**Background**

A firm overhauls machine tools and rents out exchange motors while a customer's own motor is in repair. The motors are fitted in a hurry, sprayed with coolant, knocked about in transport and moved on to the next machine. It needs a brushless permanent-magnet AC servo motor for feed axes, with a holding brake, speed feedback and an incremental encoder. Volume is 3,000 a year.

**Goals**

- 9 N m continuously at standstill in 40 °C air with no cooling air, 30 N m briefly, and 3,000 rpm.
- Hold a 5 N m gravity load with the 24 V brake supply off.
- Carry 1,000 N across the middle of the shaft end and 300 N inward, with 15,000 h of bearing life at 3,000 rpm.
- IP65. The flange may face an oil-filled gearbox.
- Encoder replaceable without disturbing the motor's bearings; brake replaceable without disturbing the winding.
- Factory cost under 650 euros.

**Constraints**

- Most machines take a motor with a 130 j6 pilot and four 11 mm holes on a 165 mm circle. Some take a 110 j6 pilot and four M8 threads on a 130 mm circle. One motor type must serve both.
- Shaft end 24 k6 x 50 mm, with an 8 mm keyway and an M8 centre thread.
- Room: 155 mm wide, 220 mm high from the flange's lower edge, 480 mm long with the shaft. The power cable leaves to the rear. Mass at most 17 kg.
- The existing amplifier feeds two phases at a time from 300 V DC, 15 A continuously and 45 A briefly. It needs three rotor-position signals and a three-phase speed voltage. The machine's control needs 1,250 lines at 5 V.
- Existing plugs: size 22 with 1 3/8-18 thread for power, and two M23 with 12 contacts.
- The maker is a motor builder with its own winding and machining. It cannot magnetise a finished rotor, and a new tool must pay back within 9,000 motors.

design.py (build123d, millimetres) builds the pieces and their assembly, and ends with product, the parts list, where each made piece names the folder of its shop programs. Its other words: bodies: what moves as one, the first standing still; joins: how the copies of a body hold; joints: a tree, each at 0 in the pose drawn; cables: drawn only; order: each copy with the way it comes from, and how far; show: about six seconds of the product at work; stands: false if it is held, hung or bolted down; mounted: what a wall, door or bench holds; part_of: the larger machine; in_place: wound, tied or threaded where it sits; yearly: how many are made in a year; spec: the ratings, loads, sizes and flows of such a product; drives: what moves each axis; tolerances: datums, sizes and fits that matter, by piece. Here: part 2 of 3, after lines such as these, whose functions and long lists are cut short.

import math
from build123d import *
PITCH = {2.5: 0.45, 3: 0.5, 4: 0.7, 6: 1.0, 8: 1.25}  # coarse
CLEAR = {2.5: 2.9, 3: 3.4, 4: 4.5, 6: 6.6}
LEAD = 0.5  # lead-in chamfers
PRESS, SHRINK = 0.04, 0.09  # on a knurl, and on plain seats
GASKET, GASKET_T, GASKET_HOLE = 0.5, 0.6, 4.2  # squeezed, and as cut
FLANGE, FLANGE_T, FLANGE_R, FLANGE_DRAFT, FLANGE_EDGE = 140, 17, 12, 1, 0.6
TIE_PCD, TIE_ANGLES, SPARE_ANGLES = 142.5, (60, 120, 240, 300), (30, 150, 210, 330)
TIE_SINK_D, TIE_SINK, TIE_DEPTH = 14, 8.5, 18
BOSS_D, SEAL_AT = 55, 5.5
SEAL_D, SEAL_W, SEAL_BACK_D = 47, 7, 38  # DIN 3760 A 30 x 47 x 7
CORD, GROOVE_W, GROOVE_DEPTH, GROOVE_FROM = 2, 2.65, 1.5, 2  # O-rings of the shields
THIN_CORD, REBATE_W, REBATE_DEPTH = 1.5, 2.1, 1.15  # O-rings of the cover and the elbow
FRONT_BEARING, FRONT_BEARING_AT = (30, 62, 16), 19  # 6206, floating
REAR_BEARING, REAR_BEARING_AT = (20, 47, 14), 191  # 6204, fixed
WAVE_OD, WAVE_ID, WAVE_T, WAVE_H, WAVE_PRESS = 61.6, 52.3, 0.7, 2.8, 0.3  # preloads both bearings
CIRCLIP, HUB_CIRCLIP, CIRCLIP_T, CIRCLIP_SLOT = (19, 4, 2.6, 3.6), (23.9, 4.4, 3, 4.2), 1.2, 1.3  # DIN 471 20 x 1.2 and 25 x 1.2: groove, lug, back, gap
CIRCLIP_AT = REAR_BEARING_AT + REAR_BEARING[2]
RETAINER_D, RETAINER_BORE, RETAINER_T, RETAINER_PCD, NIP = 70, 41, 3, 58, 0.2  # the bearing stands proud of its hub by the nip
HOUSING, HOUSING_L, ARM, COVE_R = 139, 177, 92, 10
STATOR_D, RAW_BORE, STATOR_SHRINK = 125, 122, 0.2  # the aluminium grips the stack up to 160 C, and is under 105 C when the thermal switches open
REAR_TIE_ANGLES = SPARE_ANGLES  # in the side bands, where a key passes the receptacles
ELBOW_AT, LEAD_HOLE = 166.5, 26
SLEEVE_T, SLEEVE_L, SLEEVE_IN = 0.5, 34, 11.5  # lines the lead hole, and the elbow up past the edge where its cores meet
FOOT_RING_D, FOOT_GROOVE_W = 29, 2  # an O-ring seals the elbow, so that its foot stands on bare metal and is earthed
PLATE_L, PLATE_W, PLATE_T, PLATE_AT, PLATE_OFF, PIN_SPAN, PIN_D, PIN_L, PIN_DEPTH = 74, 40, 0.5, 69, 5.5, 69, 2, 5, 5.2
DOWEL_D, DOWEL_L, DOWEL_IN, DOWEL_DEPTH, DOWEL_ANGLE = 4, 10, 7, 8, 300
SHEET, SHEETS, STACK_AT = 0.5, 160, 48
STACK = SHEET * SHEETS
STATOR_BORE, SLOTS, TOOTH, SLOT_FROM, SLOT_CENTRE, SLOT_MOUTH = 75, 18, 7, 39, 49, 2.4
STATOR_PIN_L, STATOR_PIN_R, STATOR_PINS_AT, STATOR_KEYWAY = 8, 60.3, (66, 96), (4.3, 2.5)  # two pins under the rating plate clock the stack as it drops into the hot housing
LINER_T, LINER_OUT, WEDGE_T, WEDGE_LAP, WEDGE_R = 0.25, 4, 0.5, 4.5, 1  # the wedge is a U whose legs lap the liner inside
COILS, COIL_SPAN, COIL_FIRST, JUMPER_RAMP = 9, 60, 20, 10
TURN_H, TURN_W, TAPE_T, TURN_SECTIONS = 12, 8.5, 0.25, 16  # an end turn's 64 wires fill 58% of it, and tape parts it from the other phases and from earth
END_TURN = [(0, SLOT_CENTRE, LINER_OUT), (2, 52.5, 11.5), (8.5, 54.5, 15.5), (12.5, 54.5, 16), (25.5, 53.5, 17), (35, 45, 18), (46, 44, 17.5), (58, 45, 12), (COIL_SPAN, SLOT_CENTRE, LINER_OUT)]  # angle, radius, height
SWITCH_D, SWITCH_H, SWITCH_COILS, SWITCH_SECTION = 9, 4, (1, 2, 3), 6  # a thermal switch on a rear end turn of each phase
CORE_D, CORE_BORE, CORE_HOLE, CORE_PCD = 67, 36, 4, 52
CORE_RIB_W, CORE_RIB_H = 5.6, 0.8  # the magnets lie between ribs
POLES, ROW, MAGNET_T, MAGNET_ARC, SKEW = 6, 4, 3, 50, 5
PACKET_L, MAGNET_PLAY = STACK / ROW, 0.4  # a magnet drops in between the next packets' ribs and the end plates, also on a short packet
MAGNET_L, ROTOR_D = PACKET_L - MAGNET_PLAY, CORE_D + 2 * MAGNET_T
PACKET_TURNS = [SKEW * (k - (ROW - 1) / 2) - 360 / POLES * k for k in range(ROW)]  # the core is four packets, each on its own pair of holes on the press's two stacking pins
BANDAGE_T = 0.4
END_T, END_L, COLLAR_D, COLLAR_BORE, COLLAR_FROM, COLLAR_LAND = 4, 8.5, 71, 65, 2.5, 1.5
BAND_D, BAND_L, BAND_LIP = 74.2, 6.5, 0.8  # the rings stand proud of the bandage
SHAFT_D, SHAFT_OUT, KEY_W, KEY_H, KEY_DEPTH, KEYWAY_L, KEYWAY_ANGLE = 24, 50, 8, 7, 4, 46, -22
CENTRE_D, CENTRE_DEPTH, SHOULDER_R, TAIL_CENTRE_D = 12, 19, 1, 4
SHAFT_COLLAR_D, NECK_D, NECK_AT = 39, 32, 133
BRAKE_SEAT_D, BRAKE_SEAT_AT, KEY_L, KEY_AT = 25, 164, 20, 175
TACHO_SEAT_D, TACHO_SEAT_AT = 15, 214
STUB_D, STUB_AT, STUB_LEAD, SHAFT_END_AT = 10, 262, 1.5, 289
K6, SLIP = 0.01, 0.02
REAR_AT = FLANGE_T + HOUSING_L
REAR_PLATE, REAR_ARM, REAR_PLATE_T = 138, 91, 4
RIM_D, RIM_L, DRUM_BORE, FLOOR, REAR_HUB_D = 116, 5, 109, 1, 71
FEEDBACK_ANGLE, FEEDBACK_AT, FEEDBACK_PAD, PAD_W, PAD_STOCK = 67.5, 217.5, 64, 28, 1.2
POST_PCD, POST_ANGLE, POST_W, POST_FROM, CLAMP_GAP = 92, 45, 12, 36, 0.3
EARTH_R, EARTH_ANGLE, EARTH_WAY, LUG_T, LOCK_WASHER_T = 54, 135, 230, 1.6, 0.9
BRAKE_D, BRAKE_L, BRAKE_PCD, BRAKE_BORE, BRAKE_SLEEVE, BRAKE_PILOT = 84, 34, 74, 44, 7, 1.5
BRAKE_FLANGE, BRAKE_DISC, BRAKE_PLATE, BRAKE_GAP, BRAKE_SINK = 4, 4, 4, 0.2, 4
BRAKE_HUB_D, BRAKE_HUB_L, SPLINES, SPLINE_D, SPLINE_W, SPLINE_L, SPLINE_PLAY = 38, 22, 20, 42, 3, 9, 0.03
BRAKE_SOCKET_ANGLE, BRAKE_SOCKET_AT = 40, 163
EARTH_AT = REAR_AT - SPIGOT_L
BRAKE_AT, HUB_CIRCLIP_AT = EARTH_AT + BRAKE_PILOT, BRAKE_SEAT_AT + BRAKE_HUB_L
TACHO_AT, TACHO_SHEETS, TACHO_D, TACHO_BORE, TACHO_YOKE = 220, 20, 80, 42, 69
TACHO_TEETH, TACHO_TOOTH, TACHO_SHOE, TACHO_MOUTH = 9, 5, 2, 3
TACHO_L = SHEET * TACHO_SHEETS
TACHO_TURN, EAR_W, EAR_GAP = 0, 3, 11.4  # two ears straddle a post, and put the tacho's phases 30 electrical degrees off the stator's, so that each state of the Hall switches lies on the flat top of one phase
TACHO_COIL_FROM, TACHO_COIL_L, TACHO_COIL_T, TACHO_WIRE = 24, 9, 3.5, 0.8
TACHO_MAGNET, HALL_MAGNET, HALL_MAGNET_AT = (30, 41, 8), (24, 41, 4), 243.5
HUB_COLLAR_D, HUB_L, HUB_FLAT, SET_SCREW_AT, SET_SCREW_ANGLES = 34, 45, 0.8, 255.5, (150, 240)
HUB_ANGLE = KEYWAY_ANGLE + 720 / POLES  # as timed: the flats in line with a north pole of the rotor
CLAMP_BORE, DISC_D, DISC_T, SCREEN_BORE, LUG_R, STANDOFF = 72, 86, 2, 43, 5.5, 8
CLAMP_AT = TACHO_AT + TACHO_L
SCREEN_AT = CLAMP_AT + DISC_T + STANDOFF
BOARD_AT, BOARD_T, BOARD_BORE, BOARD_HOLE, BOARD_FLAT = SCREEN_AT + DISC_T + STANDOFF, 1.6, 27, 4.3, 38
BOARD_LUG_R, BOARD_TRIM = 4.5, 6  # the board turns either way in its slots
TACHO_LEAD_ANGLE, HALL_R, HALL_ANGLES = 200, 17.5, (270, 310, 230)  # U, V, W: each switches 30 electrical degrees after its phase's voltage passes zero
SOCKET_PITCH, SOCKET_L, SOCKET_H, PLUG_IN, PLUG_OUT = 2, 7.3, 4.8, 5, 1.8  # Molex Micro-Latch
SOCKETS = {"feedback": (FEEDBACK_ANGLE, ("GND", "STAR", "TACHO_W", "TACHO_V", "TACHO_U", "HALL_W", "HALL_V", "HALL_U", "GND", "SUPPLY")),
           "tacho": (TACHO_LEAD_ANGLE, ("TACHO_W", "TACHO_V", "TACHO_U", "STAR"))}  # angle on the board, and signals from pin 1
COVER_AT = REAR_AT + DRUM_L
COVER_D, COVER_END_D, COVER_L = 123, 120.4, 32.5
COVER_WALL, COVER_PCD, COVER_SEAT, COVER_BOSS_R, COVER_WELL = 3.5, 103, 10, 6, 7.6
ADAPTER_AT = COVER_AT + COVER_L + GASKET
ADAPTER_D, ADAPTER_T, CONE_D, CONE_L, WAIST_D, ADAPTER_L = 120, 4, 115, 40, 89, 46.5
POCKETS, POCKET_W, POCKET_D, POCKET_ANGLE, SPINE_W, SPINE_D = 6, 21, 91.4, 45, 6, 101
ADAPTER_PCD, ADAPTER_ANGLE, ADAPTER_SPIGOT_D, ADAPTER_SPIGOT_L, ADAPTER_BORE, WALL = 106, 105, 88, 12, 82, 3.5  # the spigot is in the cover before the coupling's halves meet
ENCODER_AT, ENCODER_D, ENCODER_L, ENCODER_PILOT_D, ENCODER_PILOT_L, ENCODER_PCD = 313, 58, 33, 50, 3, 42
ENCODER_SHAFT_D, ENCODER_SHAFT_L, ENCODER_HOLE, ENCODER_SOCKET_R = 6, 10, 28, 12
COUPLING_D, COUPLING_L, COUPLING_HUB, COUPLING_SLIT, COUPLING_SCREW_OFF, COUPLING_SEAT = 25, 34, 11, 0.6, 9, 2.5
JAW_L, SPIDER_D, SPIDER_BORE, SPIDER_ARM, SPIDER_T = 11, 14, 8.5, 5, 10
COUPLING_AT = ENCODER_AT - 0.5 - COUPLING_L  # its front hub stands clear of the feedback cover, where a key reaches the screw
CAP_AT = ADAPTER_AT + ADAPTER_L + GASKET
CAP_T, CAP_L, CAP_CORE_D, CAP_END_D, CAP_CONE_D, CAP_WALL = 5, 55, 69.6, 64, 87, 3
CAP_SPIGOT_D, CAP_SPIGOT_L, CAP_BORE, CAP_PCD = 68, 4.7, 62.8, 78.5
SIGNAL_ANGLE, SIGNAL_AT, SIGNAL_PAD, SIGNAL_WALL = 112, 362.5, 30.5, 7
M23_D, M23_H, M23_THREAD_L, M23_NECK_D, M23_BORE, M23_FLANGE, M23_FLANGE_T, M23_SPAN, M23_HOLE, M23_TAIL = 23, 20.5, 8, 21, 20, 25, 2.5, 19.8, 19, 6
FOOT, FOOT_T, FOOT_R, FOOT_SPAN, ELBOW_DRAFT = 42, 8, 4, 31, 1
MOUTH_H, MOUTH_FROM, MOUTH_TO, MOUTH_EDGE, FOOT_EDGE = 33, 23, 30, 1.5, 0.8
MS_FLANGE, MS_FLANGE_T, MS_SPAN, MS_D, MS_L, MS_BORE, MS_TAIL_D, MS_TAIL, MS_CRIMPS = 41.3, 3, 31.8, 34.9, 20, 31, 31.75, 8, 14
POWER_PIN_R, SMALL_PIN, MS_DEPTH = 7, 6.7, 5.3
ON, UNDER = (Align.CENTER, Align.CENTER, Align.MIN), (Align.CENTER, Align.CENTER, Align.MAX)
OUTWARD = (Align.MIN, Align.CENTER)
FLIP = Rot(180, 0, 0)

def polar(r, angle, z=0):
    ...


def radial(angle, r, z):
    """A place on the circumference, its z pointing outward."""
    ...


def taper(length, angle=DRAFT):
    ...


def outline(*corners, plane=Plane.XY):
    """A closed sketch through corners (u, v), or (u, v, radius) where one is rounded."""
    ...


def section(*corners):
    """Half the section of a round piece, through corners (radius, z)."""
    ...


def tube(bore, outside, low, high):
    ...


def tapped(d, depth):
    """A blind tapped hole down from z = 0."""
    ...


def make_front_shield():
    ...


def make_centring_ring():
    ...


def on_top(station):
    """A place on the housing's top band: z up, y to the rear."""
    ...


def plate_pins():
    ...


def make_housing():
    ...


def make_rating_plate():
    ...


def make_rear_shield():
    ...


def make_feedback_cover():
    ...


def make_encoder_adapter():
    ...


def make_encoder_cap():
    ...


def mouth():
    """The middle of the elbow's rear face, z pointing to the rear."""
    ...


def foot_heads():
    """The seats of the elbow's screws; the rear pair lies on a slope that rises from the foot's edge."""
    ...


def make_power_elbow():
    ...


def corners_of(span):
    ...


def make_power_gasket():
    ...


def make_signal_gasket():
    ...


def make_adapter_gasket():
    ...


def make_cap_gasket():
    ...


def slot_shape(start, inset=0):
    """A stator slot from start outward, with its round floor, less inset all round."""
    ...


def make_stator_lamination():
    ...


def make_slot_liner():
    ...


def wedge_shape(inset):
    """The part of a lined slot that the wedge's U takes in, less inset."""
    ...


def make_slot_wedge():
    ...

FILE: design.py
def turn_planes():
    """Sections along an end turn, which starts outside its neighbour and ends inside the next. Their x points away from the stack on the crown."""
    path = Edge.make_spline([polar(r, a, h) for a, r, h in END_TURN], tangents=[(0, 0, 1), (0, 0, -1)], scale=False)
    marks = [(path @ (k / TURN_SECTIONS), path % (k / TURN_SECTIONS)) for k in range(TURN_SECTIONS + 1)]
    return [Plane(point, x_dir=Vector(point.X, point.Y).cross(run), z_dir=run) for point, run in marks]


def end_turn(more):
    with BuildPart() as turn:
        with BuildSketch(*turn_planes()):
            SlotOverall(TURN_H + 2 * more, TURN_W + 2 * more)
        loft()
    return turn.part


def coil_ends():
    """The rear and the front face of the stack, from a coil's middle."""
    return [Pos(0, 0, STACK / 2), Rot(0, 0, COIL_SPAN) * FLIP * Pos(0, 0, STACK / 2)]


def make_stator_coil():
    leg, turn = slot_shape(SLOT_FROM + WEDGE_LAP, LINER_T) + wedge_shape(WEDGE_T), end_turn(0)
    with BuildPart() as coil:
        with BuildSketch():
            with PolarLocations(0, 2, 0, COIL_SPAN, endpoint=True):
                add(leg)
        extrude(amount=STACK / 2 + LINER_OUT, both=True)
        with Locations(*coil_ends()):
            add(turn)
    return coil.part


def make_end_turn_tape():
    outer, inner = end_turn(TAPE_T), end_turn(0)
    with BuildPart() as tape:
        add(outer)
        add(inner, mode=Mode.SUBTRACT)
    return tape.part


def make_thermal_switch():
    with BuildPart() as switch:
        Cylinder(SWITCH_D / 2, SWITCH_H, align=ON)
        fillet(switch.edges().group_by(Axis.Z)[-1], 1)
    return switch.part


def shaft_steps():
    """Diameter, start and end of each step of the shaft."""
    stations = [-SHAFT_OUT, 0, FRONT_BEARING_AT + FRONT_BEARING[2], STACK_AT - END_T, NECK_AT, BRAKE_SEAT_AT, REAR_BEARING_AT, TACHO_SEAT_AT, STUB_AT, SHAFT_END_AT]
    sizes = [SHAFT_D + K6, FRONT_BEARING[0] + K6, SHAFT_COLLAR_D, CORE_BORE + PRESS, NECK_D, BRAKE_SEAT_D + K6, REAR_BEARING[0] + K6, TACHO_SEAT_D - SLIP, STUB_D - SLIP]
    return list(zip(sizes, stations, stations[1:]))


def shaft_cuts():
    """Each step has its lead-in on the side from which its part comes."""
    steps = shaft_steps()
    collar, collar_from, collar_to = steps[2]
    front = [c for d, start, end in steps[:2] for c in ((d / 2 - 2 * LEAD, start), (d / 2, start + 2 * LEAD), (d / 2, end))]
    front[2] += (SHOULDER_R,)
    rear = [c for (d, start, end), bevel in zip(steps[:2:-1], [STUB_LEAD] + 5 * [LEAD]) for c in ((d / 2 - bevel, end), (d / 2, end - bevel), (d / 2, start))]
    return {"output end": [*front, (collar / 2, collar_from), (collar / 2, collar_to)], "tail": rear}


def make_shaft():
    front, rear = shaft_cuts().values()
    with BuildPart() as shaft:
        revolve(section((0, -SHAFT_OUT), *front, *rear[::-1], (0, SHAFT_END_AT)), Axis.Z)
        for groove, station in ((CIRCLIP[0], CIRCLIP_AT), (HUB_CIRCLIP[0], HUB_CIRCLIP_AT)):
            revolve(tube(groove, NECK_D, station, station + CIRCLIP_SLOT), Axis.Z, mode=Mode.SUBTRACT)
        with Locations(Pos(0, 0, -SHAFT_OUT) * FLIP):
            add(tapped(8, CENTRE_DEPTH), mode=Mode.SUBTRACT)
            Cone(0, CENTRE_D / 2, taper(CENTRE_D / 2, 60), align=UNDER, mode=Mode.SUBTRACT)
        with Locations((0, 0, SHAFT_END_AT)):
            Cone(0, TAIL_CENTRE_D / 2, taper(TAIL_CENTRE_D / 2, 60), align=UNDER, mode=Mode.SUBTRACT)
        with BuildSketch(Plane.YZ.offset(SHAFT_D / 2 - KEY_DEPTH)):  # open to the end
            with Locations((0, -SHAFT_OUT)):
                SlotOverall(2 * KEYWAY_L, KEY_W, rotation=90)
        with BuildSketch(Plane.YZ.offset(BRAKE_SEAT_D / 2 - KEY_DEPTH)):
            with Locations((0, KEY_AT)):
                SlotOverall(KEY_L, KEY_W, rotation=90)
        extrude(amount=KEY_H, mode=Mode.SUBTRACT)
    return shaft.part


def make_rotor_lamination():
    with BuildPart() as lamination:
        with BuildSketch():
            Circle(CORE_D / 2)
            with PolarLocations(CORE_D / 2, POLES, 180 / POLES):
                Rectangle(2 * CORE_RIB_H, CORE_RIB_W)
            Circle(CORE_BORE / 2, mode=Mode.SUBTRACT)
            with Locations(*[polar(CORE_PCD / 2, side - turn) for turn in PACKET_TURNS for side in (0, 180)]):
                Circle(CORE_HOLE / 2, mode=Mode.SUBTRACT)
        extrude(amount=SHEET)
    return lamination.part


def make_magnet():
    with BuildPart() as magnet:
        revolve(tube(CORE_D, ROTOR_D, 0, MAGNET_L), Axis.Z, MAGNET_ARC)
    return magnet.part


def end_plate_cuts():
    bore, land = (CORE_BORE + PRESS - SHRINK) / 2, (COLLAR_D + SHRINK) / 2 + BANDAGE_T
    return {"collar": [(land - 0.3, END_L), (land, END_L - 0.3), (land, END_L - COLLAR_LAND), (COLLAR_D / 2, END_L - COLLAR_LAND - 1), (COLLAR_D / 2, COLLAR_FROM), (ROTOR_D / 2, LEAD), (ROTOR_D / 2, 0)],
            "bore": [(COLLAR_BORE / 2, END_L), (COLLAR_BORE / 2, END_T, 1), (bore + LEAD, END_T), (bore, END_T - LEAD), (bore, LEAD)],
            "lead-in": [(bore + LEAD, 0), (bore, LEAD)]}


def make_rotor_end_plate():
    collar, bore, lead_in = end_plate_cuts().values()
    with BuildPart() as plate:
        revolve(section(*collar[::-1], *bore, lead_in[0]), Axis.Z)
    return plate.part


def make_bandage():
    """Glass tape over the magnets, its edges drawn down on the end plates' collars."""
    under = [(COLLAR_D / 2, END_L - COLLAR_LAND - 1), (COLLAR_D / 2, COLLAR_FROM), (ROTOR_D / 2, LEAD)]
    under = [(r, -z) for r, z in under] + [(r, STACK + z) for r, z in under[::-1]]
    with BuildPart() as bandage:
        revolve(section(*under, *[(r + BANDAGE_T, z) for r, z in under[::-1]]), Axis.Z)
    return bandage.part


def bandage_ring_cuts():
    bore, lip, mouth_at = COLLAR_D / 2 + BANDAGE_T, COLLAR_BORE / 2 + 1, BAND_LIP - BAND_L
    return {"outside": [(BAND_D / 2, mouth_at), (BAND_D / 2, BAND_LIP)], "bore": [(bore + 0.3, mouth_at), (bore, mouth_at + 0.3), (bore, 0), (lip, 0), (lip, BAND_LIP)]}


def make_bandage_ring():
    outside, bore = bandage_ring_cuts().values()
    with BuildPart() as ring:
        revolve(section(*outside, *bore[::-1]), Axis.Z)
    return ring.part


def make_bearing_retainer():
    with BuildPart() as retainer:
        with BuildSketch():
            Circle(RETAINER_D / 2)
            Circle(RETAINER_BORE / 2, mode=Mode.SUBTRACT)
            with PolarLocations(RETAINER_PCD / 2, 3):
                Circle(CLEAR[4] / 2, mode=Mode.SUBTRACT)
        extrude(amount=RETAINER_T)
    return retainer.part


# ---------------------------------------------------------------- tacho and commutation sensor


def tacho_slot():
    """The room between two of the tacho's teeth, one of which lies along x."""
    pitch = 360 / TACHO_TEETH
    with BuildSketch() as slot:
        Circle(TACHO_YOKE / 2)
        Circle(TACHO_BORE / 2 + TACHO_SHOE, mode=Mode.SUBTRACT)
        Polygon((0, 0), (TACHO_D, 0), tuple(polar(TACHO_D, pitch))[:2], align=None, mode=Mode.INTERSECT)
        with PolarLocations(0, 2, 0, pitch, endpoint=True):
            Rectangle(TACHO_D, TACHO_TOOTH, align=OUTWARD, mode=Mode.SUBTRACT)
        with PolarLocations(TACHO_BORE / 2 - 1, 1, pitch / 2):
            Rectangle(TACHO_SHOE + 2, TACHO_MOUTH, align=OUTWARD)
    return slot.sketch


def make_tacho_lamination():
    slot = tacho_slot()
    with BuildPart() as lamination:
        with BuildSketch():
            Circle(TACHO_D / 2)
            with PolarLocations(TACHO_YOKE / 2, 1, POST_ANGLE - TACHO_TURN):
                with GridLocations(0, EAR_GAP + EAR_W, 1, 2):
                    RectangleRounded((DISC_D - TACHO_YOKE) / 2, EAR_W, 0.5, align=OUTWARD)
            Circle(TACHO_BORE / 2, mode=Mode.SUBTRACT)
            with PolarLocations(0, TACHO_TEETH):
                add(slot, mode=Mode.SUBTRACT)
        extrude(amount=SHEET)
    return lamination.part


def make_tacho_coil():
    with BuildPart() as coil:
        with BuildSketch():
            RectangleRounded(TACHO_L + 2 * TACHO_COIL_T, TACHO_TOOTH + 2 * TACHO_COIL_T, TACHO_COIL_T)
            Rectangle(TACHO_L, TACHO_TOOTH, mode=Mode.SUBTRACT)
        extrude(amount=TACHO_COIL_L)
    return coil.part


def hub_steps():
    """Outside diameter and end of each step of the tacho hub."""
    return [(HUB_COLLAR_D, TACHO_AT + (TACHO_L - TACHO_MAGNET[2]) / 2 - TACHO_SEAT_AT), (TACHO_MAGNET[0] - 3 * SLIP, HALL_MAGNET_AT - TACHO_SEAT_AT), (HALL_MAGNET[0] - 3 * SLIP, HUB_L)]


def hub_cuts():
    bore, steps = TACHO_SEAT_D / 2, hub_steps()
    starts = [0] + [end for _, end in steps]
    outside = [c for (d, end), start in list(zip(steps, starts))[::-1] for c in ((d / 2 - LEAD, end), (d / 2, end - LEAD), (d / 2, start))]
    return {"outside": outside, "lead-in": [(bore + LEAD, 0), (bore, LEAD)]}


def hub_flats():
    """Distance from the axis and start of the flat on each magnet's seat."""
    return [(bore / 2 - HUB_FLAT - 1.5 * SLIP, start) for (bore, _, _), (_, start) in zip((TACHO_MAGNET, HALL_MAGNET), hub_steps())]


def make_tacho_hub():
    outside, lead_in = hub_cuts().values()
    with BuildPart() as hub:
        revolve(section(*outside, *lead_in, (TACHO_SEAT_D / 2, HUB_L)), Axis.Z)
        with Locations(*[(x, 0, start) for x, start in hub_flats()]):
            Box(HUB_COLLAR_D, HUB_COLLAR_D, HUB_L, align=(*OUTWARD, Align.MIN), mode=Mode.SUBTRACT)
        with Locations(*[radial(a, 0, SET_SCREW_AT - TACHO_SEAT_AT) for a in SET_SCREW_ANGLES]):
            Cylinder(2, HUB_COLLAR_D, align=ON, mode=Mode.SUBTRACT)
    return hub.part


def ring_magnet(bore, outside, length):
    """It is magnetised with a north pole over the flat in its bore."""
    with BuildPart() as magnet:
        with BuildSketch():
            Circle(outside / 2)
            with BuildSketch(mode=Mode.SUBTRACT):
                Circle(bore / 2)
                with Locations((bore / 2 - HUB_FLAT, 0)):
                    Rectangle(bore, bore, align=OUTWARD, mode=Mode.SUBTRACT)
        extrude(amount=length)
        chamfer(magnet.edges().filter_by(Axis.Z, reverse=True), 0.3)
    return magnet.part


def lugged_disc(bore):
    """A disc with four lugs, for the tacho's standoffs."""
    with BuildSketch() as disc:
        Circle(DISC_D / 2)
        with PolarLocations(POST_PCD / 2, 4, POST_ANGLE):
            Circle(LUG_R)
        fillet(disc.vertices().filter_by(lambda v: abs(v.Y) > LUG_R and abs(math.hypot(v.X, v.Y) - DISC_D / 2) < 0.01), 2)
        Circle(bore / 2, mode=Mode.SUBTRACT)
        with PolarLocations(POST_PCD / 2, 4, POST_ANGLE):
            Circle(CLEAR[4] / 2, mode=Mode.SUBTRACT)
    return disc.sketch


def make_tacho_clamp():
    with BuildPart() as clamp:
        extrude(lugged_disc(CLAMP_BORE), amount=DISC_T)
    return clamp.part


def make_magnetic_shield():
    with BuildPart() as screen:
        extrude(lugged_disc(SCREEN_BORE), amount=DISC_T)
    return screen.part


def across_socket(name, pin):
    """How far a pin of one of the board's sockets lies from its middle, counter-clockwise; pin counts from 0."""
    return ((len(SOCKETS[name][1]) - 1) / 2 - pin) * SOCKET_PITCH


def make_hall_board():
    trim = Edge.make_circle(POST_PCD / 2, start_angle=POST_ANGLE - BOARD_TRIM, end_angle=POST_ANGLE + BOARD_TRIM)
    with BuildPart() as board:
        with BuildSketch() as disc:
            with PolarLocations(0, 4):
                SlotArc(trim, 2 * BOARD_LUG_R)
            Circle(DISC_D / 2)
            fillet(disc.vertices().filter_by(lambda v: abs(v.Y) > LUG_R and abs(math.hypot(v.X, v.Y) - DISC_D / 2) < 0.01), 1)
            Circle(BOARD_BORE / 2, mode=Mode.SUBTRACT)
            with PolarLocations(0, 4):
                SlotArc(trim, BOARD_HOLE, mode=Mode.SUBTRACT)
            for angle, _ in SOCKETS.values():  # notches in front of the sockets
                with PolarLocations(BOARD_FLAT, 1, angle):
                    RectangleRounded(12, 14, 2, align=OUTWARD, mode=Mode.SUBTRACT)
        extrude(amount=BOARD_T)
    return board.part


# ---------------------------------------------------------------- bought parts


def hexagon_socket(across, depth):
    with BuildPart() as socket:
        with BuildSketch():
            RegularPolygon(across / 2, 6, major_radius=False)
        extrude(amount=-depth)
    return socket.part


def shank(d, length):
    return [(d / 2, 0.6 * PITCH[d] - length), (d / 2 - 0.6 * PITCH[d], -length), (0, -length)]


def cap_screw(d, length):
    head, key = {2.5: (4.5, 2), 3: (5.5, 2.5), 4: (7, 3), 6: (10, 5)}[d]
    with BuildPart() as screw:
        revolve(section((0, d), (head / 2 - 0.09 * d, d), (head / 2, 0.9 * d), (head / 2, 0), (d / 2, 0), *shank(d, length)), Axis.Z)
        with Locations((0, 0, d)):
            add(hexagon_socket(key, 0.55 * d), mode=Mode.SUBTRACT)
    return screw.part


def button_screw(length):
    with BuildPart() as screw:
        with BuildSketch(Plane.XZ):
            with BuildLine():
                Polyline((5.25, 0.5), (5.25, 0), (3, 0), *shank(6, length), (0, 3.3), (2.1, 3.3))
                ThreePointArc((2.1, 3.3), (3.95, 2.2), (5.25, 0.5))
            make_face()
        revolve(axis=Axis.Z)
        with Locations((0, 0, 3.3)):
            add(hexagon_socket(4, 2.1), mode=Mode.SUBTRACT)
    return screw.part


def countersunk_screw(length):
    with BuildPart() as screw:
        revolve(section((0, 0), (4.48, 0), (2, -2.48), *shank(4, length)), Axis.Z)
        add(hexagon_socket(2.5, 1.8), mode=Mode.SUBTRACT)
    return screw.part


def pan_screw(d, length):
    high = {2.5: 2.1, 4: 3.1}[d]
    with BuildPart() as screw:
        revolve(section((0, high), (d, high, 0.55 * high), (d, 0), (d / 2, 0), *shank(d, length)), Axis.Z)
        with BuildSketch(Plane.XY.offset(high)):
            Rectangle(d, 0.2 * d)
            Rectangle(0.2 * d, d)
        extrude(amount=-0.55 * high, mode=Mode.SUBTRACT)
    return screw.part


def set_screw(d, length):
    with BuildPart() as screw:
        revolve(section((0, 0), (d / 2, 0), *shank(d, length)), Axis.Z)
        add(hexagon_socket(d / 2, 0.39 * length), mode=Mode.SUBTRACT)
    return screw.part


def make_standoff():
    with BuildPart() as standoff:
        with BuildSketch():
            RegularPolygon(3.5, 6, major_radius=False, rotation=30)
            Circle(4.02, mode=Mode.INTERSECT)
        extrude(amount=STANDOFF)
        revolve(section((0, 0), (1.55, 0), (1.55, -1.05), (2, -1.05), *shank(4, 8)), Axis.Z)
        with Locations((0, 0, STANDOFF)):
            Cylinder(2, 6.5, align=UNDER, mode=Mode.SUBTRACT)
    return standoff.part


def make_plate_pin():
    with BuildPart() as pin:
        revolve(section((0, 1.2), (1.75, 1.2, 1.1), (1.75, 0), (PIN_D / 2, 0), (PIN_D / 2, 0.6 - PIN_L), (0.38 * PIN_D, -PIN_L), (0, -PIN_L)), Axis.Z)
    return pin.part


def make_lead_sleeve():
    with BuildPart() as sleeve:
        revolve(tube(LEAD_HOLE - 2 * SLEEVE_T, LEAD_HOLE - 2 * SLIP, 0, SLEEVE_L), Axis.Z)
    return sleeve.part


def make_lock_washer():
    with BuildPart() as washer:
        revolve(tube(4.1, 7.6, 0, LOCK_WASHER_T), Axis.Z, 355)
    return washer.part


def dowel_pin(length):
    with BuildPart() as dowel:
        Cylinder(DOWEL_D / 2, length, align=ON)
        chamfer(dowel.edges().filter_by(GeomType.CIRCLE), 0.4)
    return dowel.part


def o_ring(bore, cord):
    with BuildPart() as ring:
        Torus((bore + cord) / 2, cord / 2)
    return ring.part


def inner_ring(bore, outside, width):
    with BuildPart() as ring:
        revolve(section((bore / 2, 0, 1), (bore / 2 + 0.16 * (outside - bore), 0), (bore / 2 + 0.16 * (outside - bore), width), (bore / 2, width, 1)), Axis.Z)
        with Locations((0, 0, width / 2)):
            Torus((bore + outside) / 4, 0.15 * (outside - bore) + 0.01, mode=Mode.SUBTRACT)  # raceway
    return ring.part


def outer_ring(bore, outside, width):
    """With its balls, and the two seals that stand back from the faces."""
    seal, land = bore / 2 + 0.16 * (outside - bore) + 0.03, outside / 2 - 0.14 * (outside - bore)
    with BuildPart() as ring:
        revolve(section((seal, 0.3), (land, 0.3), (land, 0), (outside / 2, 0, 1), (outside / 2, width, 1), (land, width), (land, width - 0.3), (seal, width - 0.3),
                        (seal, width - 1.5), (land, width - 1.5), (land, 1.5), (seal, 1.5)), Axis.Z)
        with Locations((0, 0, width / 2)):
            Torus((bore + outside) / 4, 0.15 * (outside - bore))  # the row of balls in its cage
    return ring.part


def make_shaft_seal():
    r, w = FRONT_BEARING[0] / 2, SEAL_W
    h = SEAL_D / 2 - r
    case = [(0.93, 0), (1, 0.1), (1, 0.9), (0.93, 1), (0.76, 1), (0.72, 0.95), (0.72, 0.28)]
    lip = [(0.3, 0.28), (0.25, 0.42), (0.3, 0.56), (0.3, 0.76), (0.36, 0.8), (0.36, 0.88), (0.3, 0.95), (0.23, 0.95), (0, 0.72), (0.205, 0.28), (0.22, 0)]
    with BuildPart() as seal:
        revolve(section(*[(r + a * h, b * w) for a, b in case], *[(r + a * w, b * w) for a, b in lip]), Axis.Z)
        with Locations((0, 0, 0.66 * w)):
            Torus(r + 0.34 * w, 0.07 * w)  # garter spring
    return seal.part


def make_wave_spring():
    wave = (WAVE_H + WAVE_PRESS - WAVE_T) / 2
    rims = [Edge.make_spline([polar(d / 2, a, wave + wave * math.cos(math.radians(3 * a))) for a in range(0, 360, 10)], periodic=True) for d in (WAVE_ID, WAVE_OD)]
    with BuildPart() as spring:
        extrude(Face.make_surface_from_curves(*rims), amount=WAVE_T, dir=(0, 0, 1))
    return spring.part

def circlip(groove, lug, back, gap):
    inner, across = groove / 2, gap / 2 + lug / 2
    with BuildPart() as ring:
        with BuildSketch() as flat:
            with Locations((0, 0.2 * back)):
                Circle(inner + 0.8 * back)
            with Locations((-across, -0.6 * inner), (across, -0.6 * inner)):
                Rectangle(lug, inner + lug, align=(Align.CENTER, Align.MAX))
            Circle(inner + lug, mode=Mode.INTERSECT)
            Circle(inner, mode=Mode.SUBTRACT)
            Rectangle(gap, inner + 2 * lug, align=(Align.CENTER, Align.MAX), mode=Mode.SUBTRACT)
            fillet(flat.vertices(), 0.15 * back)
            with Locations(*[(side * across, -math.sqrt((inner + lug / 2) ** 2 - across**2)) for side in (-1, 1)]):
                Circle(1, mode=Mode.SUBTRACT)
        extrude(amount=CIRCLIP_T)
    return ring.part


def make_brake_key():
    with BuildPart() as key:
        with BuildSketch():
            SlotOverall(KEY_L, KEY_W)
        extrude(amount=KEY_H)
        chamfer(key.faces().sort_by(Axis.Z)[0].edges() + key.faces().sort_by(Axis.Z)[-1].edges(), 0.3)
    return key.part


def brake_socket():
    """The mouth of the socket on the brake's rim, in the brake's frame; it looks along the rim."""
    middle = polar((BRAKE_D + SOCKET_H) / 2 - 0.3, -BRAKE_SOCKET_ANGLE, BRAKE_AT - BRAKE_SOCKET_AT)
    return Plane(middle, x_dir=polar(-1, -BRAKE_SOCKET_ANGLE), z_dir=polar(1, 90 - BRAKE_SOCKET_ANGLE)).location * Pos(0, 0, SOCKET_L / 2)


def make_brake_body():
    """Friction flange on z = 0, four sleeves, and the magnet body with its potted coil, springs and socket."""
    magnet, socket = BRAKE_FLANGE + BRAKE_DISC + BRAKE_PLATE + BRAKE_GAP, board_socket(2)
    with BuildPart() as body:
        revolve(section((BRAKE_BORE / 2, 0), (BRAKE_D / 2 - LEAD, 0), (BRAKE_D / 2, LEAD), (BRAKE_D / 2, BRAKE_FLANGE), (BRAKE_BORE / 2, BRAKE_FLANGE)), Axis.Z)
        revolve(section((BRAKE_BORE / 2, magnet), (BRAKE_D / 2, magnet), (BRAKE_D / 2, BRAKE_L - LEAD), (BRAKE_D / 2 - LEAD, BRAKE_L), (BRAKE_BORE / 2, BRAKE_L)), Axis.Z)
        with PolarLocations(BRAKE_PCD / 2, 4, POST_ANGLE):
            Cylinder(BRAKE_SLEEVE / 2, magnet + 1, align=ON)
        with Locations((0, 0, BRAKE_L)):
            with PolarLocations(BRAKE_PCD / 2, 4, POST_ANGLE):
                CounterBoreHole(CLEAR[4] / 2, 3.75, BRAKE_SINK, BRAKE_L)
        with Locations(brake_socket()):
            add(socket)
    return body.part


def make_brake_armature():
    low = BRAKE_FLANGE + BRAKE_DISC
    with BuildPart() as plate:
        revolve(tube(BRAKE_BORE, BRAKE_D - 1, low, low + BRAKE_PLATE), Axis.Z)
        with PolarLocations(BRAKE_PCD / 2, 4, POST_ANGLE):
            Cylinder(BRAKE_SLEEVE / 2 + 0.05, BRAKE_L, align=ON, mode=Mode.SUBTRACT)
    return plate.part


def splines(play):
    """The brake hub's teeth, with straight flanks."""
    with BuildSketch() as teeth:
        with PolarLocations(0, SPLINES):
            Rectangle(SPLINE_D / 2 + 1, SPLINE_W + 2 * play, align=OUTWARD)
        Circle(BRAKE_HUB_D / 2 + play)
        Circle(SPLINE_D / 2 + play, mode=Mode.INTERSECT)
    return teeth.sketch


def make_brake_disc():
    bore = splines(SPLINE_PLAY)
    with BuildPart() as disc:
        revolve(section((0, BRAKE_FLANGE), ((BRAKE_PCD - BRAKE_SLEEVE) / 2 - 1, BRAKE_FLANGE), ((BRAKE_PCD - BRAKE_SLEEVE) / 2 - 1, BRAKE_FLANGE + BRAKE_DISC), (0, BRAKE_FLANGE + BRAKE_DISC)), Axis.Z)
        extrude(bore, amount=BRAKE_L, mode=Mode.SUBTRACT)
    return disc.part


def make_brake_hub():
    """The teeth are at its rear end, with a lead-in for the disc."""
    bore, root, tip, teeth = BRAKE_SEAT_D / 2, BRAKE_HUB_D / 2, SPLINE_D / 2 + 1, splines(0)
    with BuildPart() as hub:
        extrude(teeth, amount=BRAKE_HUB_L)
        revolve(section((bore, LEAD), (bore + LEAD, 0), (root, 0), (root, BRAKE_HUB_L - SPLINE_L), (tip, BRAKE_HUB_L - SPLINE_L), (tip, BRAKE_HUB_L - 1.5), (root - 1, BRAKE_HUB_L), (bore, BRAKE_HUB_L)), Axis.Z, mode=Mode.INTERSECT)
        Box(bore + KEY_H - KEY_DEPTH + 0.3, KEY_W, BRAKE_HUB_L, align=(*OUTWARD, Align.MIN), mode=Mode.SUBTRACT)
    return hub.part


def make_earth_lug():
    palm, thick, barrel, bore, end = 8, LUG_T, 4.2, 2.6, 14
    with BuildPart() as lug:
        with BuildSketch():
            Circle(palm / 2)
            Rectangle(palm / 2 + 0.1, palm, align=OUTWARD)
            Circle(2.15, mode=Mode.SUBTRACT)
        extrude(amount=thick)
        with BuildSketch(Plane.YZ.offset(palm / 2)):
            with Locations((0, thick / 2)):
                RectangleRounded(palm, thick, 0.2 * thick)
        with BuildSketch(Plane.YZ.offset(end / 2)):
            with Locations((0, barrel / 2)):
                RectangleRounded(barrel, barrel, barrel / 2 - 0.02)
        loft()
        with Locations(Pos(end, 0, barrel / 2) * Rot(0, 90, 0)):
            Cylinder(barrel / 2, end / 2, align=UNDER)
            Cylinder(bore / 2, end / 2, align=UNDER, mode=Mode.SUBTRACT)
    return lug.part


def plug_room(contacts, play):
    """The outline of a crimp plug across its wires, with the rib that keys it."""
    with BuildSketch() as room:
        Rectangle(SOCKET_H - 1.2 + play, contacts * SOCKET_PITCH + 0.6 + play)
        Rectangle(SOCKET_H / 2, 1.6 + play, align=(Align.MAX, Align.CENTER))
    return room.sketch


def board_socket(contacts):
    """Its mouth lies on z = 0 and it stands on the board at x = SOCKET_H / 2."""
    room = plug_room(contacts, 0)
    with BuildPart() as socket:
        Box(SOCKET_H, contacts * SOCKET_PITCH + 2, SOCKET_L, align=UNDER)
        extrude(room, amount=-PLUG_IN, mode=Mode.SUBTRACT)
    return socket.part


def wire_plug(contacts):
    room = plug_room(contacts, 0)
    with BuildPart() as plug:
        extrude(room, amount=-PLUG_IN)
        Box(SOCKET_H - 0.3, contacts * SOCKET_PITCH + 1.8, PLUG_OUT, align=ON)
    return plug.part


def make_encoder_body():
    room, groove = plug_room(10, 0), ENCODER_PILOT_L + 3
    with BuildPart() as body:
        revolve(section((ENCODER_SHAFT_D / 2 + 0.03, 0), (ENCODER_PILOT_D / 2 - LEAD, 0), (ENCODER_PILOT_D / 2, LEAD), (ENCODER_PILOT_D / 2, ENCODER_PILOT_L), (ENCODER_D / 2, ENCODER_PILOT_L), (ENCODER_D / 2, groove), (ENCODER_PILOT_D / 2 + 1, groove),
                        (ENCODER_PILOT_D / 2 + 1, groove + 3), (ENCODER_D / 2, groove + 3), (ENCODER_D / 2, ENCODER_L, 2), (0, ENCODER_L), (0, 20), (ENCODER_SHAFT_D / 2 + 0.03, 20)), Axis.Z)
        with Locations(FLIP):
            with PolarLocations(ENCODER_PCD / 2, 3):
                Cylinder(2, 8, align=UNDER, mode=Mode.SUBTRACT)
        extrude(Pos(ENCODER_SOCKET_R, 0, ENCODER_L) * room, amount=-PLUG_IN, mode=Mode.SUBTRACT)
    return body.part


def make_encoder_shaft():
    with BuildPart() as shaft:
        revolve(section((0, -ENCODER_SHAFT_L), (ENCODER_SHAFT_D / 2 - LEAD, -ENCODER_SHAFT_L), (ENCODER_SHAFT_D / 2, LEAD - ENCODER_SHAFT_L), (ENCODER_SHAFT_D / 2, 20), (0, 20)), Axis.Z)
    return shaft.part


def coupling_screw_seat():
    """The seat of the screw that draws one of the coupling's slit hubs shut."""
    return Pos(COUPLING_SEAT, COUPLING_SCREW_OFF, COUPLING_HUB / 2) * Rot(0, 90, 0)


def coupling_hub(bore):
    """A clamp hub up from z = 0, with two jaws whose flanks bear on the spider's arms; bore is its radius."""
    r, core, tip, corner = COUPLING_D / 2, SPIDER_D / 2, COUPLING_HUB + JAW_L, SPIDER_ARM / math.sqrt(2)
    high, far = COUPLING_D, corner + COUPLING_D
    with BuildPart() as hub:
        revolve(section((bore, LEAD), (bore + LEAD, 0), (r, 0), (r, tip), (core, tip), (core, COUPLING_HUB), (bore, COUPLING_HUB)), Axis.Z)
        extrude(outline((corner, 0), (far, high), (-far, high), (-corner, 0), (-far, -high), (far, -high), plane=Plane.XY.offset(COUPLING_HUB)), amount=COUPLING_L, dir=(0, 0, 1), mode=Mode.SUBTRACT)
        Box(COUPLING_SLIT, r + 1, COUPLING_HUB, align=(Align.CENTER, Align.MIN, Align.MIN), mode=Mode.SUBTRACT)
        with Locations(coupling_screw_seat()):
            Cylinder(2.9, r, align=ON, mode=Mode.SUBTRACT)
            Cylinder(CLEAR[3] / 2, COUPLING_SEAT, align=UNDER, mode=Mode.SUBTRACT)
            Cylinder(1.5, COUPLING_D, align=UNDER, mode=Mode.SUBTRACT)
    return hub.part


def make_coupling_spider():
    with BuildPart() as spider:
        with BuildSketch(Plane.XY.offset((COUPLING_L - SPIDER_T) / 2)):
            with PolarLocations(0, 4, 45):
                Rectangle(COUPLING_D / 2 - LEAD, SPIDER_ARM, align=OUTWARD)
            Circle(SPIDER_D / 2 - 0.3)
            Circle(SPIDER_BORE / 2, mode=Mode.SUBTRACT)
        extrude(amount=SPIDER_T)
    return spider.part


def thread_crests(d, pitch, low, high):
    """The corners of a receptacle's coupling thread, as rings."""
    return [c for k in range(int((high - low) / pitch)) for c in ((d / 2 - 0.5 * pitch, low + k * pitch), (d / 2, low + (k + 0.5) * pitch))] + [(d / 2 - 0.5 * pitch, high)]


def make_signal_shell():
    tail = M23_HOLE / 2 - 0.2
    with BuildPart() as shell:
        with BuildSketch():
            RectangleRounded(M23_FLANGE, M23_FLANGE, 2.5)
            Circle(tail, mode=Mode.SUBTRACT)
            with GridLocations(M23_SPAN, M23_SPAN, 2, 2):
                Circle(1.35, mode=Mode.SUBTRACT)
        extrude(amount=M23_FLANGE_T)
        revolve(section((tail - 1, 1 - M23_TAIL), (tail, 1 - M23_TAIL), (tail, 0), (M23_NECK_D / 2, 0), (M23_NECK_D / 2, M23_H - M23_THREAD_L - 0.5), *thread_crests(M23_D, 1, M23_H - M23_THREAD_L, M23_H), (M23_BORE / 2, M23_H),
                        (M23_BORE / 2, M23_H / 2), (tail - 1, M23_H / 2)), Axis.Z)
        with Locations((M23_BORE / 2 - 0.3, 0, M23_H / 2)):
            Box(1, 1.6, M23_H / 2 - 2, align=ON)  # key
    return shell.part


def make_signal_insert():
    with BuildPart() as insert:
        with Locations((0, 0, -M23_TAIL)):
            Cylinder(M23_HOLE / 2 - 1.2, M23_H / 2 + M23_TAIL + 1, align=ON)
        with BuildSketch(Plane.XY.offset(M23_H / 2 + 1)):
            with PolarLocations(6, 9):
                Circle(0.5)
            with PolarLocations(2.3, 3):
                Circle(0.5)
        extrude(amount=M23_H / 2 - 3.5)
    return insert.part


def make_power_shell():
    with BuildPart() as shell:
        with BuildSketch():
            RectangleRounded(MS_FLANGE, MS_FLANGE, FOOT_R)
            Circle(MS_TAIL_D / 2, mode=Mode.SUBTRACT)
            with GridLocations(MS_SPAN, MS_SPAN, 2, 2):
                Circle(1.6, mode=Mode.SUBTRACT)
        extrude(amount=MS_FLANGE_T)
        revolve(section((MS_TAIL_D / 2 - 1.5, -MS_TAIL), (MS_TAIL_D / 2, -MS_TAIL), (MS_TAIL_D / 2, 0), (MS_D / 2 - 0.7, 0), *thread_crests(MS_D, 1.41, MS_FLANGE_T + 1, MS_L), (MS_BORE / 2, MS_L), (MS_BORE / 2, MS_FLANGE_T + 1),
                        (MS_TAIL_D / 2 - 1.5, MS_FLANGE_T + 1)), Axis.Z)
        with Locations((0, -MS_BORE / 2, MS_FLANGE_T + 1)):
            Box(2.4, 2.4, MS_L - MS_FLANGE_T - 3, align=ON)  # key
    return shell.part


def make_power_insert():
    with BuildPart() as insert:
        with Locations((0, 0, -MS_TAIL)):
            Cylinder(MS_TAIL_D / 2 - 1.5, MS_TAIL + MS_FLANGE_T + 2, align=ON)
        with BuildSketch(Plane.XY.offset(-MS_CRIMPS)):
            with PolarLocations(POWER_PIN_R, 4):  # three phases and earth, 23 A
                Circle(1.2)
            with GridLocations(2 * SMALL_PIN, 2 * SMALL_PIN, 2, 2):  # brake and thermal switch
                Circle(0.8)
        extrude(amount=MS_CRIMPS + MS_L - 3)
    return insert.part


# ---------------------------------------------------------------- places

MOTOR = Plane(origin=(0, 0, FLANGE / 2), x_dir=(-1, 0, 0), z_dir=(0, 1, 0)).location


def at(station, angle=0, r=0):
    """A place in the product: at a station along the shaft, turned by angle, r from the axis."""
    return MOTOR * Rot(0, 0, angle) * Pos(r, 0, station)


def on_turn(coil, mark, more=0):
    """A place on top of a coil's rear end turn, in the motor's frame, with z pointing off it."""
    return Rot(0, 0, COIL_FIRST + 360 / COILS * coil) * Pos(0, 0, STACK_AT + STACK) * turn_planes()[mark].location * Pos(TURN_H / 2 + more, 0, 0) * Rot(0, 90, 0)


ELBOW = MOTOR * on_top(ELBOW_AT)
POWER = ELBOW * mouth()
PLATE = MOTOR * on_top(PLATE_AT) * Pos(-PLATE_OFF, 0)
SIGNALS = [MOTOR * radial(FEEDBACK_ANGLE, FEEDBACK_PAD, FEEDBACK_AT), MOTOR * radial(SIGNAL_ANGLE, SIGNAL_PAD, SIGNAL_AT)]
COUPLING_ENDS = [at(COUPLING_AT), at(COUPLING_AT + COUPLING_L, 90) * FLIP]
SOCKET_AT = BOARD_AT + BOARD_T + SOCKET_H / 2
ON_BOARD = {name: MOTOR * radial(angle, BOARD_FLAT - 1, SOCKET_AT) for name, (angle, _) in SOCKETS.items()}
ON_ENCODER = at(ENCODER_AT + ENCODER_L, SIGNAL_ANGLE, ENCODER_SOCKET_R)
ON_BRAKE = Pos(0, 0, BRAKE_AT) * FLIP * brake_socket()
EARTH = MOTOR * Pos(polar(EARTH_R, EARTH_ANGLE, EARTH_AT)) * Rot(0, 0, EARTH_WAY) * FLIP
POSTS = [POST_ANGLE + 90 * k for k in range(4)]
COIL_ANGLES = [COIL_FIRST + 360 / COILS * k for k in range(COILS)]
CROWN_AT = STACK_AT + STACK + max(h for _, _, h in END_TURN) + TURN_H / 2 + TAPE_T
TACHO_CROWN = CLAMP_AT + TACHO_COIL_T
SWITCHES = [on_turn(coil, SWITCH_SECTION, TAPE_T) for coil in SWITCH_COILS]

if __name__ == "__main__":
    stator_lamination, rotor_lamination, tacho_lamination = make_stator_lamination(), make_rotor_lamination(), make_tacho_lamination()
    liner, wedge, coil, magnet, end_plate, bandage_ring = make_slot_liner(), make_slot_wedge(), make_stator_coil(), make_magnet(), make_rotor_end_plate(), make_bandage_ring()
    tacho_coil, standoff, plate_pin, shield_ring = make_tacho_coil(), make_standoff(), make_plate_pin(), o_ring(STATOR_D - 2 * GROOVE_DEPTH, CORD)
    signal_gasket, signal_shell, signal_insert, feedback_plug = make_signal_gasket(), make_signal_shell(), make_signal_insert(), wire_plug(10)
    m6x20, m4x40, m4x16, m4x12, m4x10, m3x8 = cap_screw(6, 20), cap_screw(4, 40), cap_screw(4, 16), cap_screw(4, 12), cap_screw(4, 10), cap_screw(3, 8)
    m4x14_sunk, m4x16_sunk, signal_screw, board_screw = countersunk_screw(14), countersunk_screw(16), pan_screw(2.5, 6), pan_screw(4, 6)
    stator_pin, tape, thermal_switch, hub_screw, m6x20_button = dowel_pin(STATOR_PIN_L), make_end_turn_tape(), make_thermal_switch(), set_screw(4, 5), button_screw(20)
    rotor_ends = [at(STACK_AT) * FLIP, at(STACK_AT + STACK)]
    assembly = Compound(children=[
        at(FLANGE_T) * make_housing(),  # Housing-1
        at(0) * make_front_shield(),  # Front shield-1
        at(0) * FLIP * make_centring_ring(),  # Centring ring-1
        at(REAR_AT) * make_rear_shield(),  # Rear shield-1
        at(COVER_AT) * make_feedback_cover(),  # Feedback cover-1
        at(ADAPTER_AT) * make_encoder_adapter(),  # Encoder adapter-1
        at(CAP_AT) * make_encoder_cap(),  # Encoder cap-1
        ELBOW * make_power_elbow(),  # Power elbow-1
        PLATE * make_rating_plate(),  # Rating plate-1
        *[PLATE * Pos(0, 0, PLATE_T) * p * plate_pin for p in plate_pins()],  # Plate pin
        *[at(STACK_AT + k * SHEET) * stator_lamination for k in range(SHEETS)],  # Stator lamination
        *[MOTOR * radial(90, STATOR_PIN_R, station) * stator_pin for station in STATOR_PINS_AT],  # Stator pin
        *[at(STACK_AT - LINER_OUT, 360 / SLOTS * k) * liner for k in range(SLOTS)],  # Slot liner
        *[at(STACK_AT - LINER_OUT, 360 / SLOTS * k) * wedge for k in range(SLOTS)],  # Slot wedge
        *[at(STACK_AT + STACK / 2, a) * coil for a in COIL_ANGLES],  # Stator coil
        *[at(STACK_AT + STACK / 2, a) * end * tape for a in COIL_ANGLES for end in coil_ends()],  # End turn tape
        *[MOTOR * place * thermal_switch for place in SWITCHES],  # Thermal switch
        at(0, KEYWAY_ANGLE) * make_shaft(),  # Shaft-1
        *[at(STACK_AT + k * SHEET, KEYWAY_ANGLE + PACKET_TURNS[k * ROW // SHEETS]) * rotor_lamination for k in range(SHEETS)],  # Rotor lamination
        *[at(STACK_AT + k * PACKET_L + MAGNET_PLAY / 2, KEYWAY_ANGLE + 360 / POLES * pole + SKEW * (k - (ROW - 1) / 2) - MAGNET_ARC / 2) * magnet for k in range(ROW) for pole in range(POLES)],  # Magnet
        *[end * end_plate for end in rotor_ends],  # Rotor end plate
        at(STACK_AT) * make_bandage(),  # Bandage-1
        *[end * Pos(0, 0, END_L) * bandage_ring for end in rotor_ends],  # Bandage ring
        at(FRONT_BEARING_AT) * inner_ring(*FRONT_BEARING),  # Front bearing inner ring-1
        at(FRONT_BEARING_AT) * outer_ring(*FRONT_BEARING),  # Front bearing outer ring-1
        at(FRONT_BEARING_AT - WAVE_H) * make_wave_spring(),  # Wave spring-1
        at(SEAL_AT + SEAL_W) * FLIP * make_shaft_seal(),  # Shaft seal-1
        at(REAR_BEARING_AT) * inner_ring(*REAR_BEARING),  # Rear bearing inner ring-1
        at(REAR_BEARING_AT) * outer_ring(*REAR_BEARING),  # Rear bearing outer ring-1
        at(CIRCLIP_AT) * circlip(*CIRCLIP),  # Circlip-1
        at(CIRCLIP_AT) * make_bearing_retainer(),  # Bearing retainer-1
        *[at(CIRCLIP_AT + RETAINER_T, 120 * k, RETAINER_PCD / 2) * m4x10 for k in range(3)],  # Retainer screw
        at(BRAKE_AT) * FLIP * make_brake_body(),  # Brake body-1
        at(BRAKE_AT) * FLIP * make_brake_armature(),  # Brake armature-1
        at(BRAKE_AT, KEYWAY_ANGLE) * FLIP * make_brake_disc(),  # Brake disc-1
        at(BRAKE_SEAT_AT, KEYWAY_ANGLE) * make_brake_hub(),  # Brake hub-1
        MOTOR * radial(KEYWAY_ANGLE, BRAKE_SEAT_D / 2 - KEY_DEPTH, KEY_AT) * make_brake_key(),  # Brake key-1
        at(HUB_CIRCLIP_AT) * circlip(*HUB_CIRCLIP),  # Hub circlip-1
        MOTOR * ON_BRAKE * wire_plug(2),  # Brake plug-1
        *[at(BRAKE_AT - BRAKE_L + BRAKE_SINK, a, BRAKE_PCD / 2) * FLIP * m4x40 for a in POSTS],  # Brake screw
        EARTH * make_earth_lug(),  # Earth lug-1
        EARTH * Pos(0, 0, LUG_T) * make_lock_washer(),  # Lock washer-1
        EARTH * Pos(0, 0, LUG_T + LOCK_WASHER_T) * m4x10,  # Earth screw-1
        *[at(station) * shield_ring for station in (FLANGE_T + GROOVE_FROM + GROOVE_W / 2, REAR_AT - GROOVE_FROM - GROOVE_W / 2)],  # Shield O-ring
        *[at(TIE_SINK, a, TIE_PCD / 2) * FLIP * m6x20 for a in TIE_ANGLES],  # Flange screw
        *[at(REAR_AT + REAR_PLATE_T, a, TIE_PCD / 2) * m6x20_button for a in REAR_TIE_ANGLES],  # Rear shield screw
        at(REAR_AT - DOWEL_IN, DOWEL_ANGLE, TIE_PCD / 2) * dowel_pin(DOWEL_L),  # Dowel-1
        ELBOW * Pos(0, 0, -SLEEVE_IN) * make_lead_sleeve(),  # Lead sleeve-1
        ELBOW * Pos(0, 0, -REBATE_DEPTH / 2) * o_ring(FOOT_RING_D, THIN_CORD),  # Elbow O-ring-1
        *[ELBOW * p * m4x14_sunk for p in foot_heads()[:2]],  # Elbow front screw
        *[ELBOW * p * m4x16_sunk for p in foot_heads()[2:]],  # Elbow rear screw
        POWER * make_power_gasket(),  # Power gasket-1
        POWER * Pos(0, 0, GASKET) * make_power_shell(),  # Power receptacle-1
        POWER * Pos(0, 0, GASKET) * make_power_insert(),  # Power contacts-1
        *[POWER * Pos(*p, GASKET + MS_FLANGE_T) * m3x8 for p in corners_of(MS_SPAN)],  # Power receptacle screw
        *[pad * signal_gasket for pad in SIGNALS],  # Signal gasket
        *[pad * Pos(0, 0, GASKET) * signal_shell for pad in SIGNALS],  # Signal receptacle
        *[pad * Pos(0, 0, GASKET) * signal_insert for pad in SIGNALS],  # Signal contacts
        *[pad * Pos(*p, GASKET + M23_FLANGE_T) * signal_screw for pad in SIGNALS for p in corners_of(M23_SPAN)],  # Signal receptacle screw
        at(TACHO_SEAT_AT, HUB_ANGLE) * make_tacho_hub(),  # Tacho hub-1
        *[MOTOR * radial(HUB_ANGLE + a, (TACHO_SEAT_D - SLIP) / 2 + 5, SET_SCREW_AT) * hub_screw for a in SET_SCREW_ANGLES],  # Hub screw
        at(TACHO_SEAT_AT + hub_steps()[0][1], HUB_ANGLE) * ring_magnet(*TACHO_MAGNET),  # Tacho magnet-1
        at(HALL_MAGNET_AT, HUB_ANGLE) * ring_magnet(*HALL_MAGNET),  # Commutation magnet-1
        *[at(TACHO_AT + k * SHEET, TACHO_TURN) * tacho_lamination for k in range(TACHO_SHEETS)],  # Tacho lamination
        *[MOTOR * radial(TACHO_TURN + 360 / TACHO_TEETH * k, TACHO_COIL_FROM, TACHO_AT + TACHO_L / 2) * tacho_coil for k in range(TACHO_TEETH)],  # Tacho coil
        at(CLAMP_AT) * make_tacho_clamp(),  # Tacho clamp-1
        at(SCREEN_AT) * make_magnetic_shield(),  # Magnetic shield-1
        *[at(station + DISC_T, a, POST_PCD / 2) * standoff for station in (CLAMP_AT, SCREEN_AT) for a in POSTS],  # Standoff
        at(BOARD_AT) * make_hall_board(),  # Hall board-1
        *[at(BOARD_AT + BOARD_T, a, POST_PCD / 2) * board_screw for a in POSTS],  # Board screw
        ON_BOARD["feedback"] * board_socket(10),  # Feedback socket-1
        ON_BOARD["tacho"] * board_socket(4),  # Tacho socket-1
        *[place * feedback_plug for place in (ON_BOARD["feedback"], ON_ENCODER)],  # Signal plug
        ON_BOARD["tacho"] * wire_plug(4),  # Tacho plug-1
        at(COVER_AT + REBATE_W / 2) * o_ring(RIM_D, THIN_CORD),  # Cover O-ring-1
        *[at(COVER_AT + COVER_SEAT, 90 * k, COVER_PCD / 2) * m4x16 for k in range(4)],  # Cover screw
        at(COVER_AT + COVER_L) * make_adapter_gasket(),  # Adapter gasket-1
        *[at(ADAPTER_AT + ADAPTER_T, ADAPTER_ANGLE + 120 * k, ADAPTER_PCD / 2) * m4x12 for k in range(3)],  # Adapter screw
        at(ENCODER_AT, SIGNAL_ANGLE) * make_encoder_body(),  # Encoder-1
        at(ENCODER_AT) * make_encoder_shaft(),  # Encoder shaft-1
        *[at(ENCODER_AT - WALL, SIGNAL_ANGLE + 120 * k, ENCODER_PCD / 2) * FLIP * m4x10 for k in range(3)],  # Encoder screw
        COUPLING_ENDS[0] * coupling_hub(STUB_D / 2),  # Coupling front hub-1
        COUPLING_ENDS[1] * coupling_hub(ENCODER_SHAFT_D / 2 + 0.01),  # Coupling rear hub-1
        at(COUPLING_AT) * make_coupling_spider(),  # Coupling spider-1
        *[end * coupling_screw_seat() * m3x8 for end in COUPLING_ENDS],  # Coupling screw
        at(CAP_AT - GASKET) * make_cap_gasket(),  # Cap gasket-1
        *[at(CAP_AT + CAP_T, POCKET_ANGLE + 120 * k, CAP_PCD / 2) * m4x12 for k in range(3)],  # Cap screw
    ])


# ---------------------------------------------------------------- the product


def spot(place, x=0, y=0, z=0):
    return [round(v, 2) for v in (place * Pos(x, y, z)).position]


def way(place):
    """Where the z of a place points."""
    return [round(v, 4) for v in place.z_axis.direction]


def copies(piece, count, first=1):
    return [f"{piece}-{k}" for k in range(first, first + count)]


def one_by_one(names, source, travel):
    return [{"put": [name], "from": source, "travel": travel} for name in names]


def stacked(piece, count, join):
    names = copies(piece, count)
    return [[a, b, join] for a, b in zip(names, names[1:])]


def receptacle_steps(k):
    source = way(SIGNALS[k])
    return [*one_by_one([f"Signal gasket-{k + 1}"], source, 12), {"put": [f"Signal receptacle-{k + 1}", f"Signal contacts-{k + 1}"], "from": source, "travel": 20},
            {"put": copies("Signal receptacle screw", 4, 4 * k + 1), "from": source, "travel": 30}]


def lead(d, colour, *corners):
    """A lead through corners in the motor's frame, each bent to a little over three diameters."""
    corners, through = [Vector(c) for c in corners], []
    runs = [(b - a).normalized() for a, b in zip(corners, corners[1:])]
    marks = [(corners[0], runs[0])]
    for corner, before, after in zip(corners[1:], runs, runs[1:]):
        back = taper(3.3 * d, before.get_angle(after) / 2)
        marks += [(corner - before * back, before), (corner + after * back, after)]
    for point, run in marks + [(corners[-1], runs[-1])]:
        through.append(["frame", spot(MOTOR, *point), [round(v, 3) for v in MOTOR.position * -1 + (MOTOR * Pos(run)).position]])
    return {"d": d, "finish": colour, "through": through}


def round_the_shaft(r, start, end, z, z_end=None):
    count, climb = math.ceil(abs(end - start) / 22), (z_end or z) - z
    return [polar(r, start + (end - start) * k / count, z + climb * (k / count) ** 2) for k in range(count + 1)]


def power_lead(d, colour, start, r, angles, stations, contact):
    """From the corners start to a contact (x, y) of the power receptacle. On the way it lies in a loop beside the brake, which lets the receptacle, or the rear shield, be drawn 100 out.

    The loop runs along radius r from the first angle to the second and back; its stations are the way out, the way back, and where it rises through the elbow.
    """
    (near, far), (out, back, riser), (x, y) = angles, stations, contact
    high = HOUSING / 2 + MOUTH_H + y
    loop = round_the_shaft(r, near, far, out) + round_the_shaft(r, far, math.degrees(math.acos(x / r)), back, riser)
    return lead(d, colour, *start, *loop, (x, high, riser), (x, high, ELBOW_AT + MOUTH_TO + GASKET - MS_CRIMPS))


def jumper(d, colour, r, high, start, end, way_round):
    """A sleeved link from one point of a winding to another, laced on it along radius r; way_round is 1 counter-clockwise, or -1."""
    first = math.degrees(math.atan2(start.Y, start.X))
    sweep = way_round * (way_round * (math.degrees(math.atan2(end.Y, end.X)) - first) % 360)
    return lead(d, colour, start, *round_the_shaft(r, first + way_round * JUMPER_RAMP, first + sweep - way_round * JUMPER_RAMP, high), end)


def stator_links(colour, r, *runs):
    """Each run goes from a coil's section to another's."""
    return [jumper(2, colour, r, CROWN_AT + 2.5, on_turn(*start).position, on_turn(*end).position, way_round) for start, end, way_round in runs]


def tacho_links(colour, r, *coils):
    """From each of the tacho's coils to the next."""
    ends = [[polar(r, TACHO_TURN + 360 / TACHO_TEETH * coil + side, TACHO_CROWN - TACHO_WIRE / 2) for side in (-2, 2)] for coil in coils]
    return [jumper(TACHO_WIRE, colour, r, TACHO_CROWN + 1, before[1], after[0], 1) for before, after in zip(ends, ends[1:])]


def tacho_lead(signal, coil, aside, r, colour):
    """From a tacho coil along radius r, round the magnetic shield and into the contact of the tacho's plug that carries its signal."""
    across, angle = across_socket("tacho", SOCKETS["tacho"][1].index(signal)), TACHO_TURN + 360 / TACHO_TEETH * coil + aside
    high, root = TACHO_CROWN + 2.5, TACHO_COIL_FROM + TACHO_COIL_L - 1
    start = [polar(root, angle, TACHO_CROWN - 0.4), polar(root, angle, high)]
    if r:
        start += round_the_shaft(r, angle, TACHO_LEAD_ANGLE + math.degrees(across / r), high)
    return lead(TACHO_WIRE, colour, *start, *[polar(x, TACHO_LEAD_ANGLE, z) + polar(across, TACHO_LEAD_ANGLE + 90) for x, z in ((50, high), (50, SOCKET_AT), (PLUG_END, SOCKET_AT))])


def switch_end(k, side, out=0):
    """Where a lead leaves a thermal switch, along its end turn; side is 1 counter-clockwise, or -1."""
    return (SWITCHES[k] * Pos(-side * (SWITCH_D / 2 + out), 0, SWITCH_H / 2)).position


FRONT, REAR, UP = [0, -1, 0], [0, 1, 0], [0, 0, 1]
PAINT = "#26282b paint"
LUG_END = polar(EARTH_R, EARTH_ANGLE, EARTH_AT - 2.1) + polar(12, EARTH_WAY)

BRAKE_ENDS = [(ON_BRAKE * Pos(0, side * SOCKET_PITCH / 2, PLUG_OUT)).position for side in (1, -1)]
PLUG_END = BOARD_FLAT - 1 + PLUG_OUT
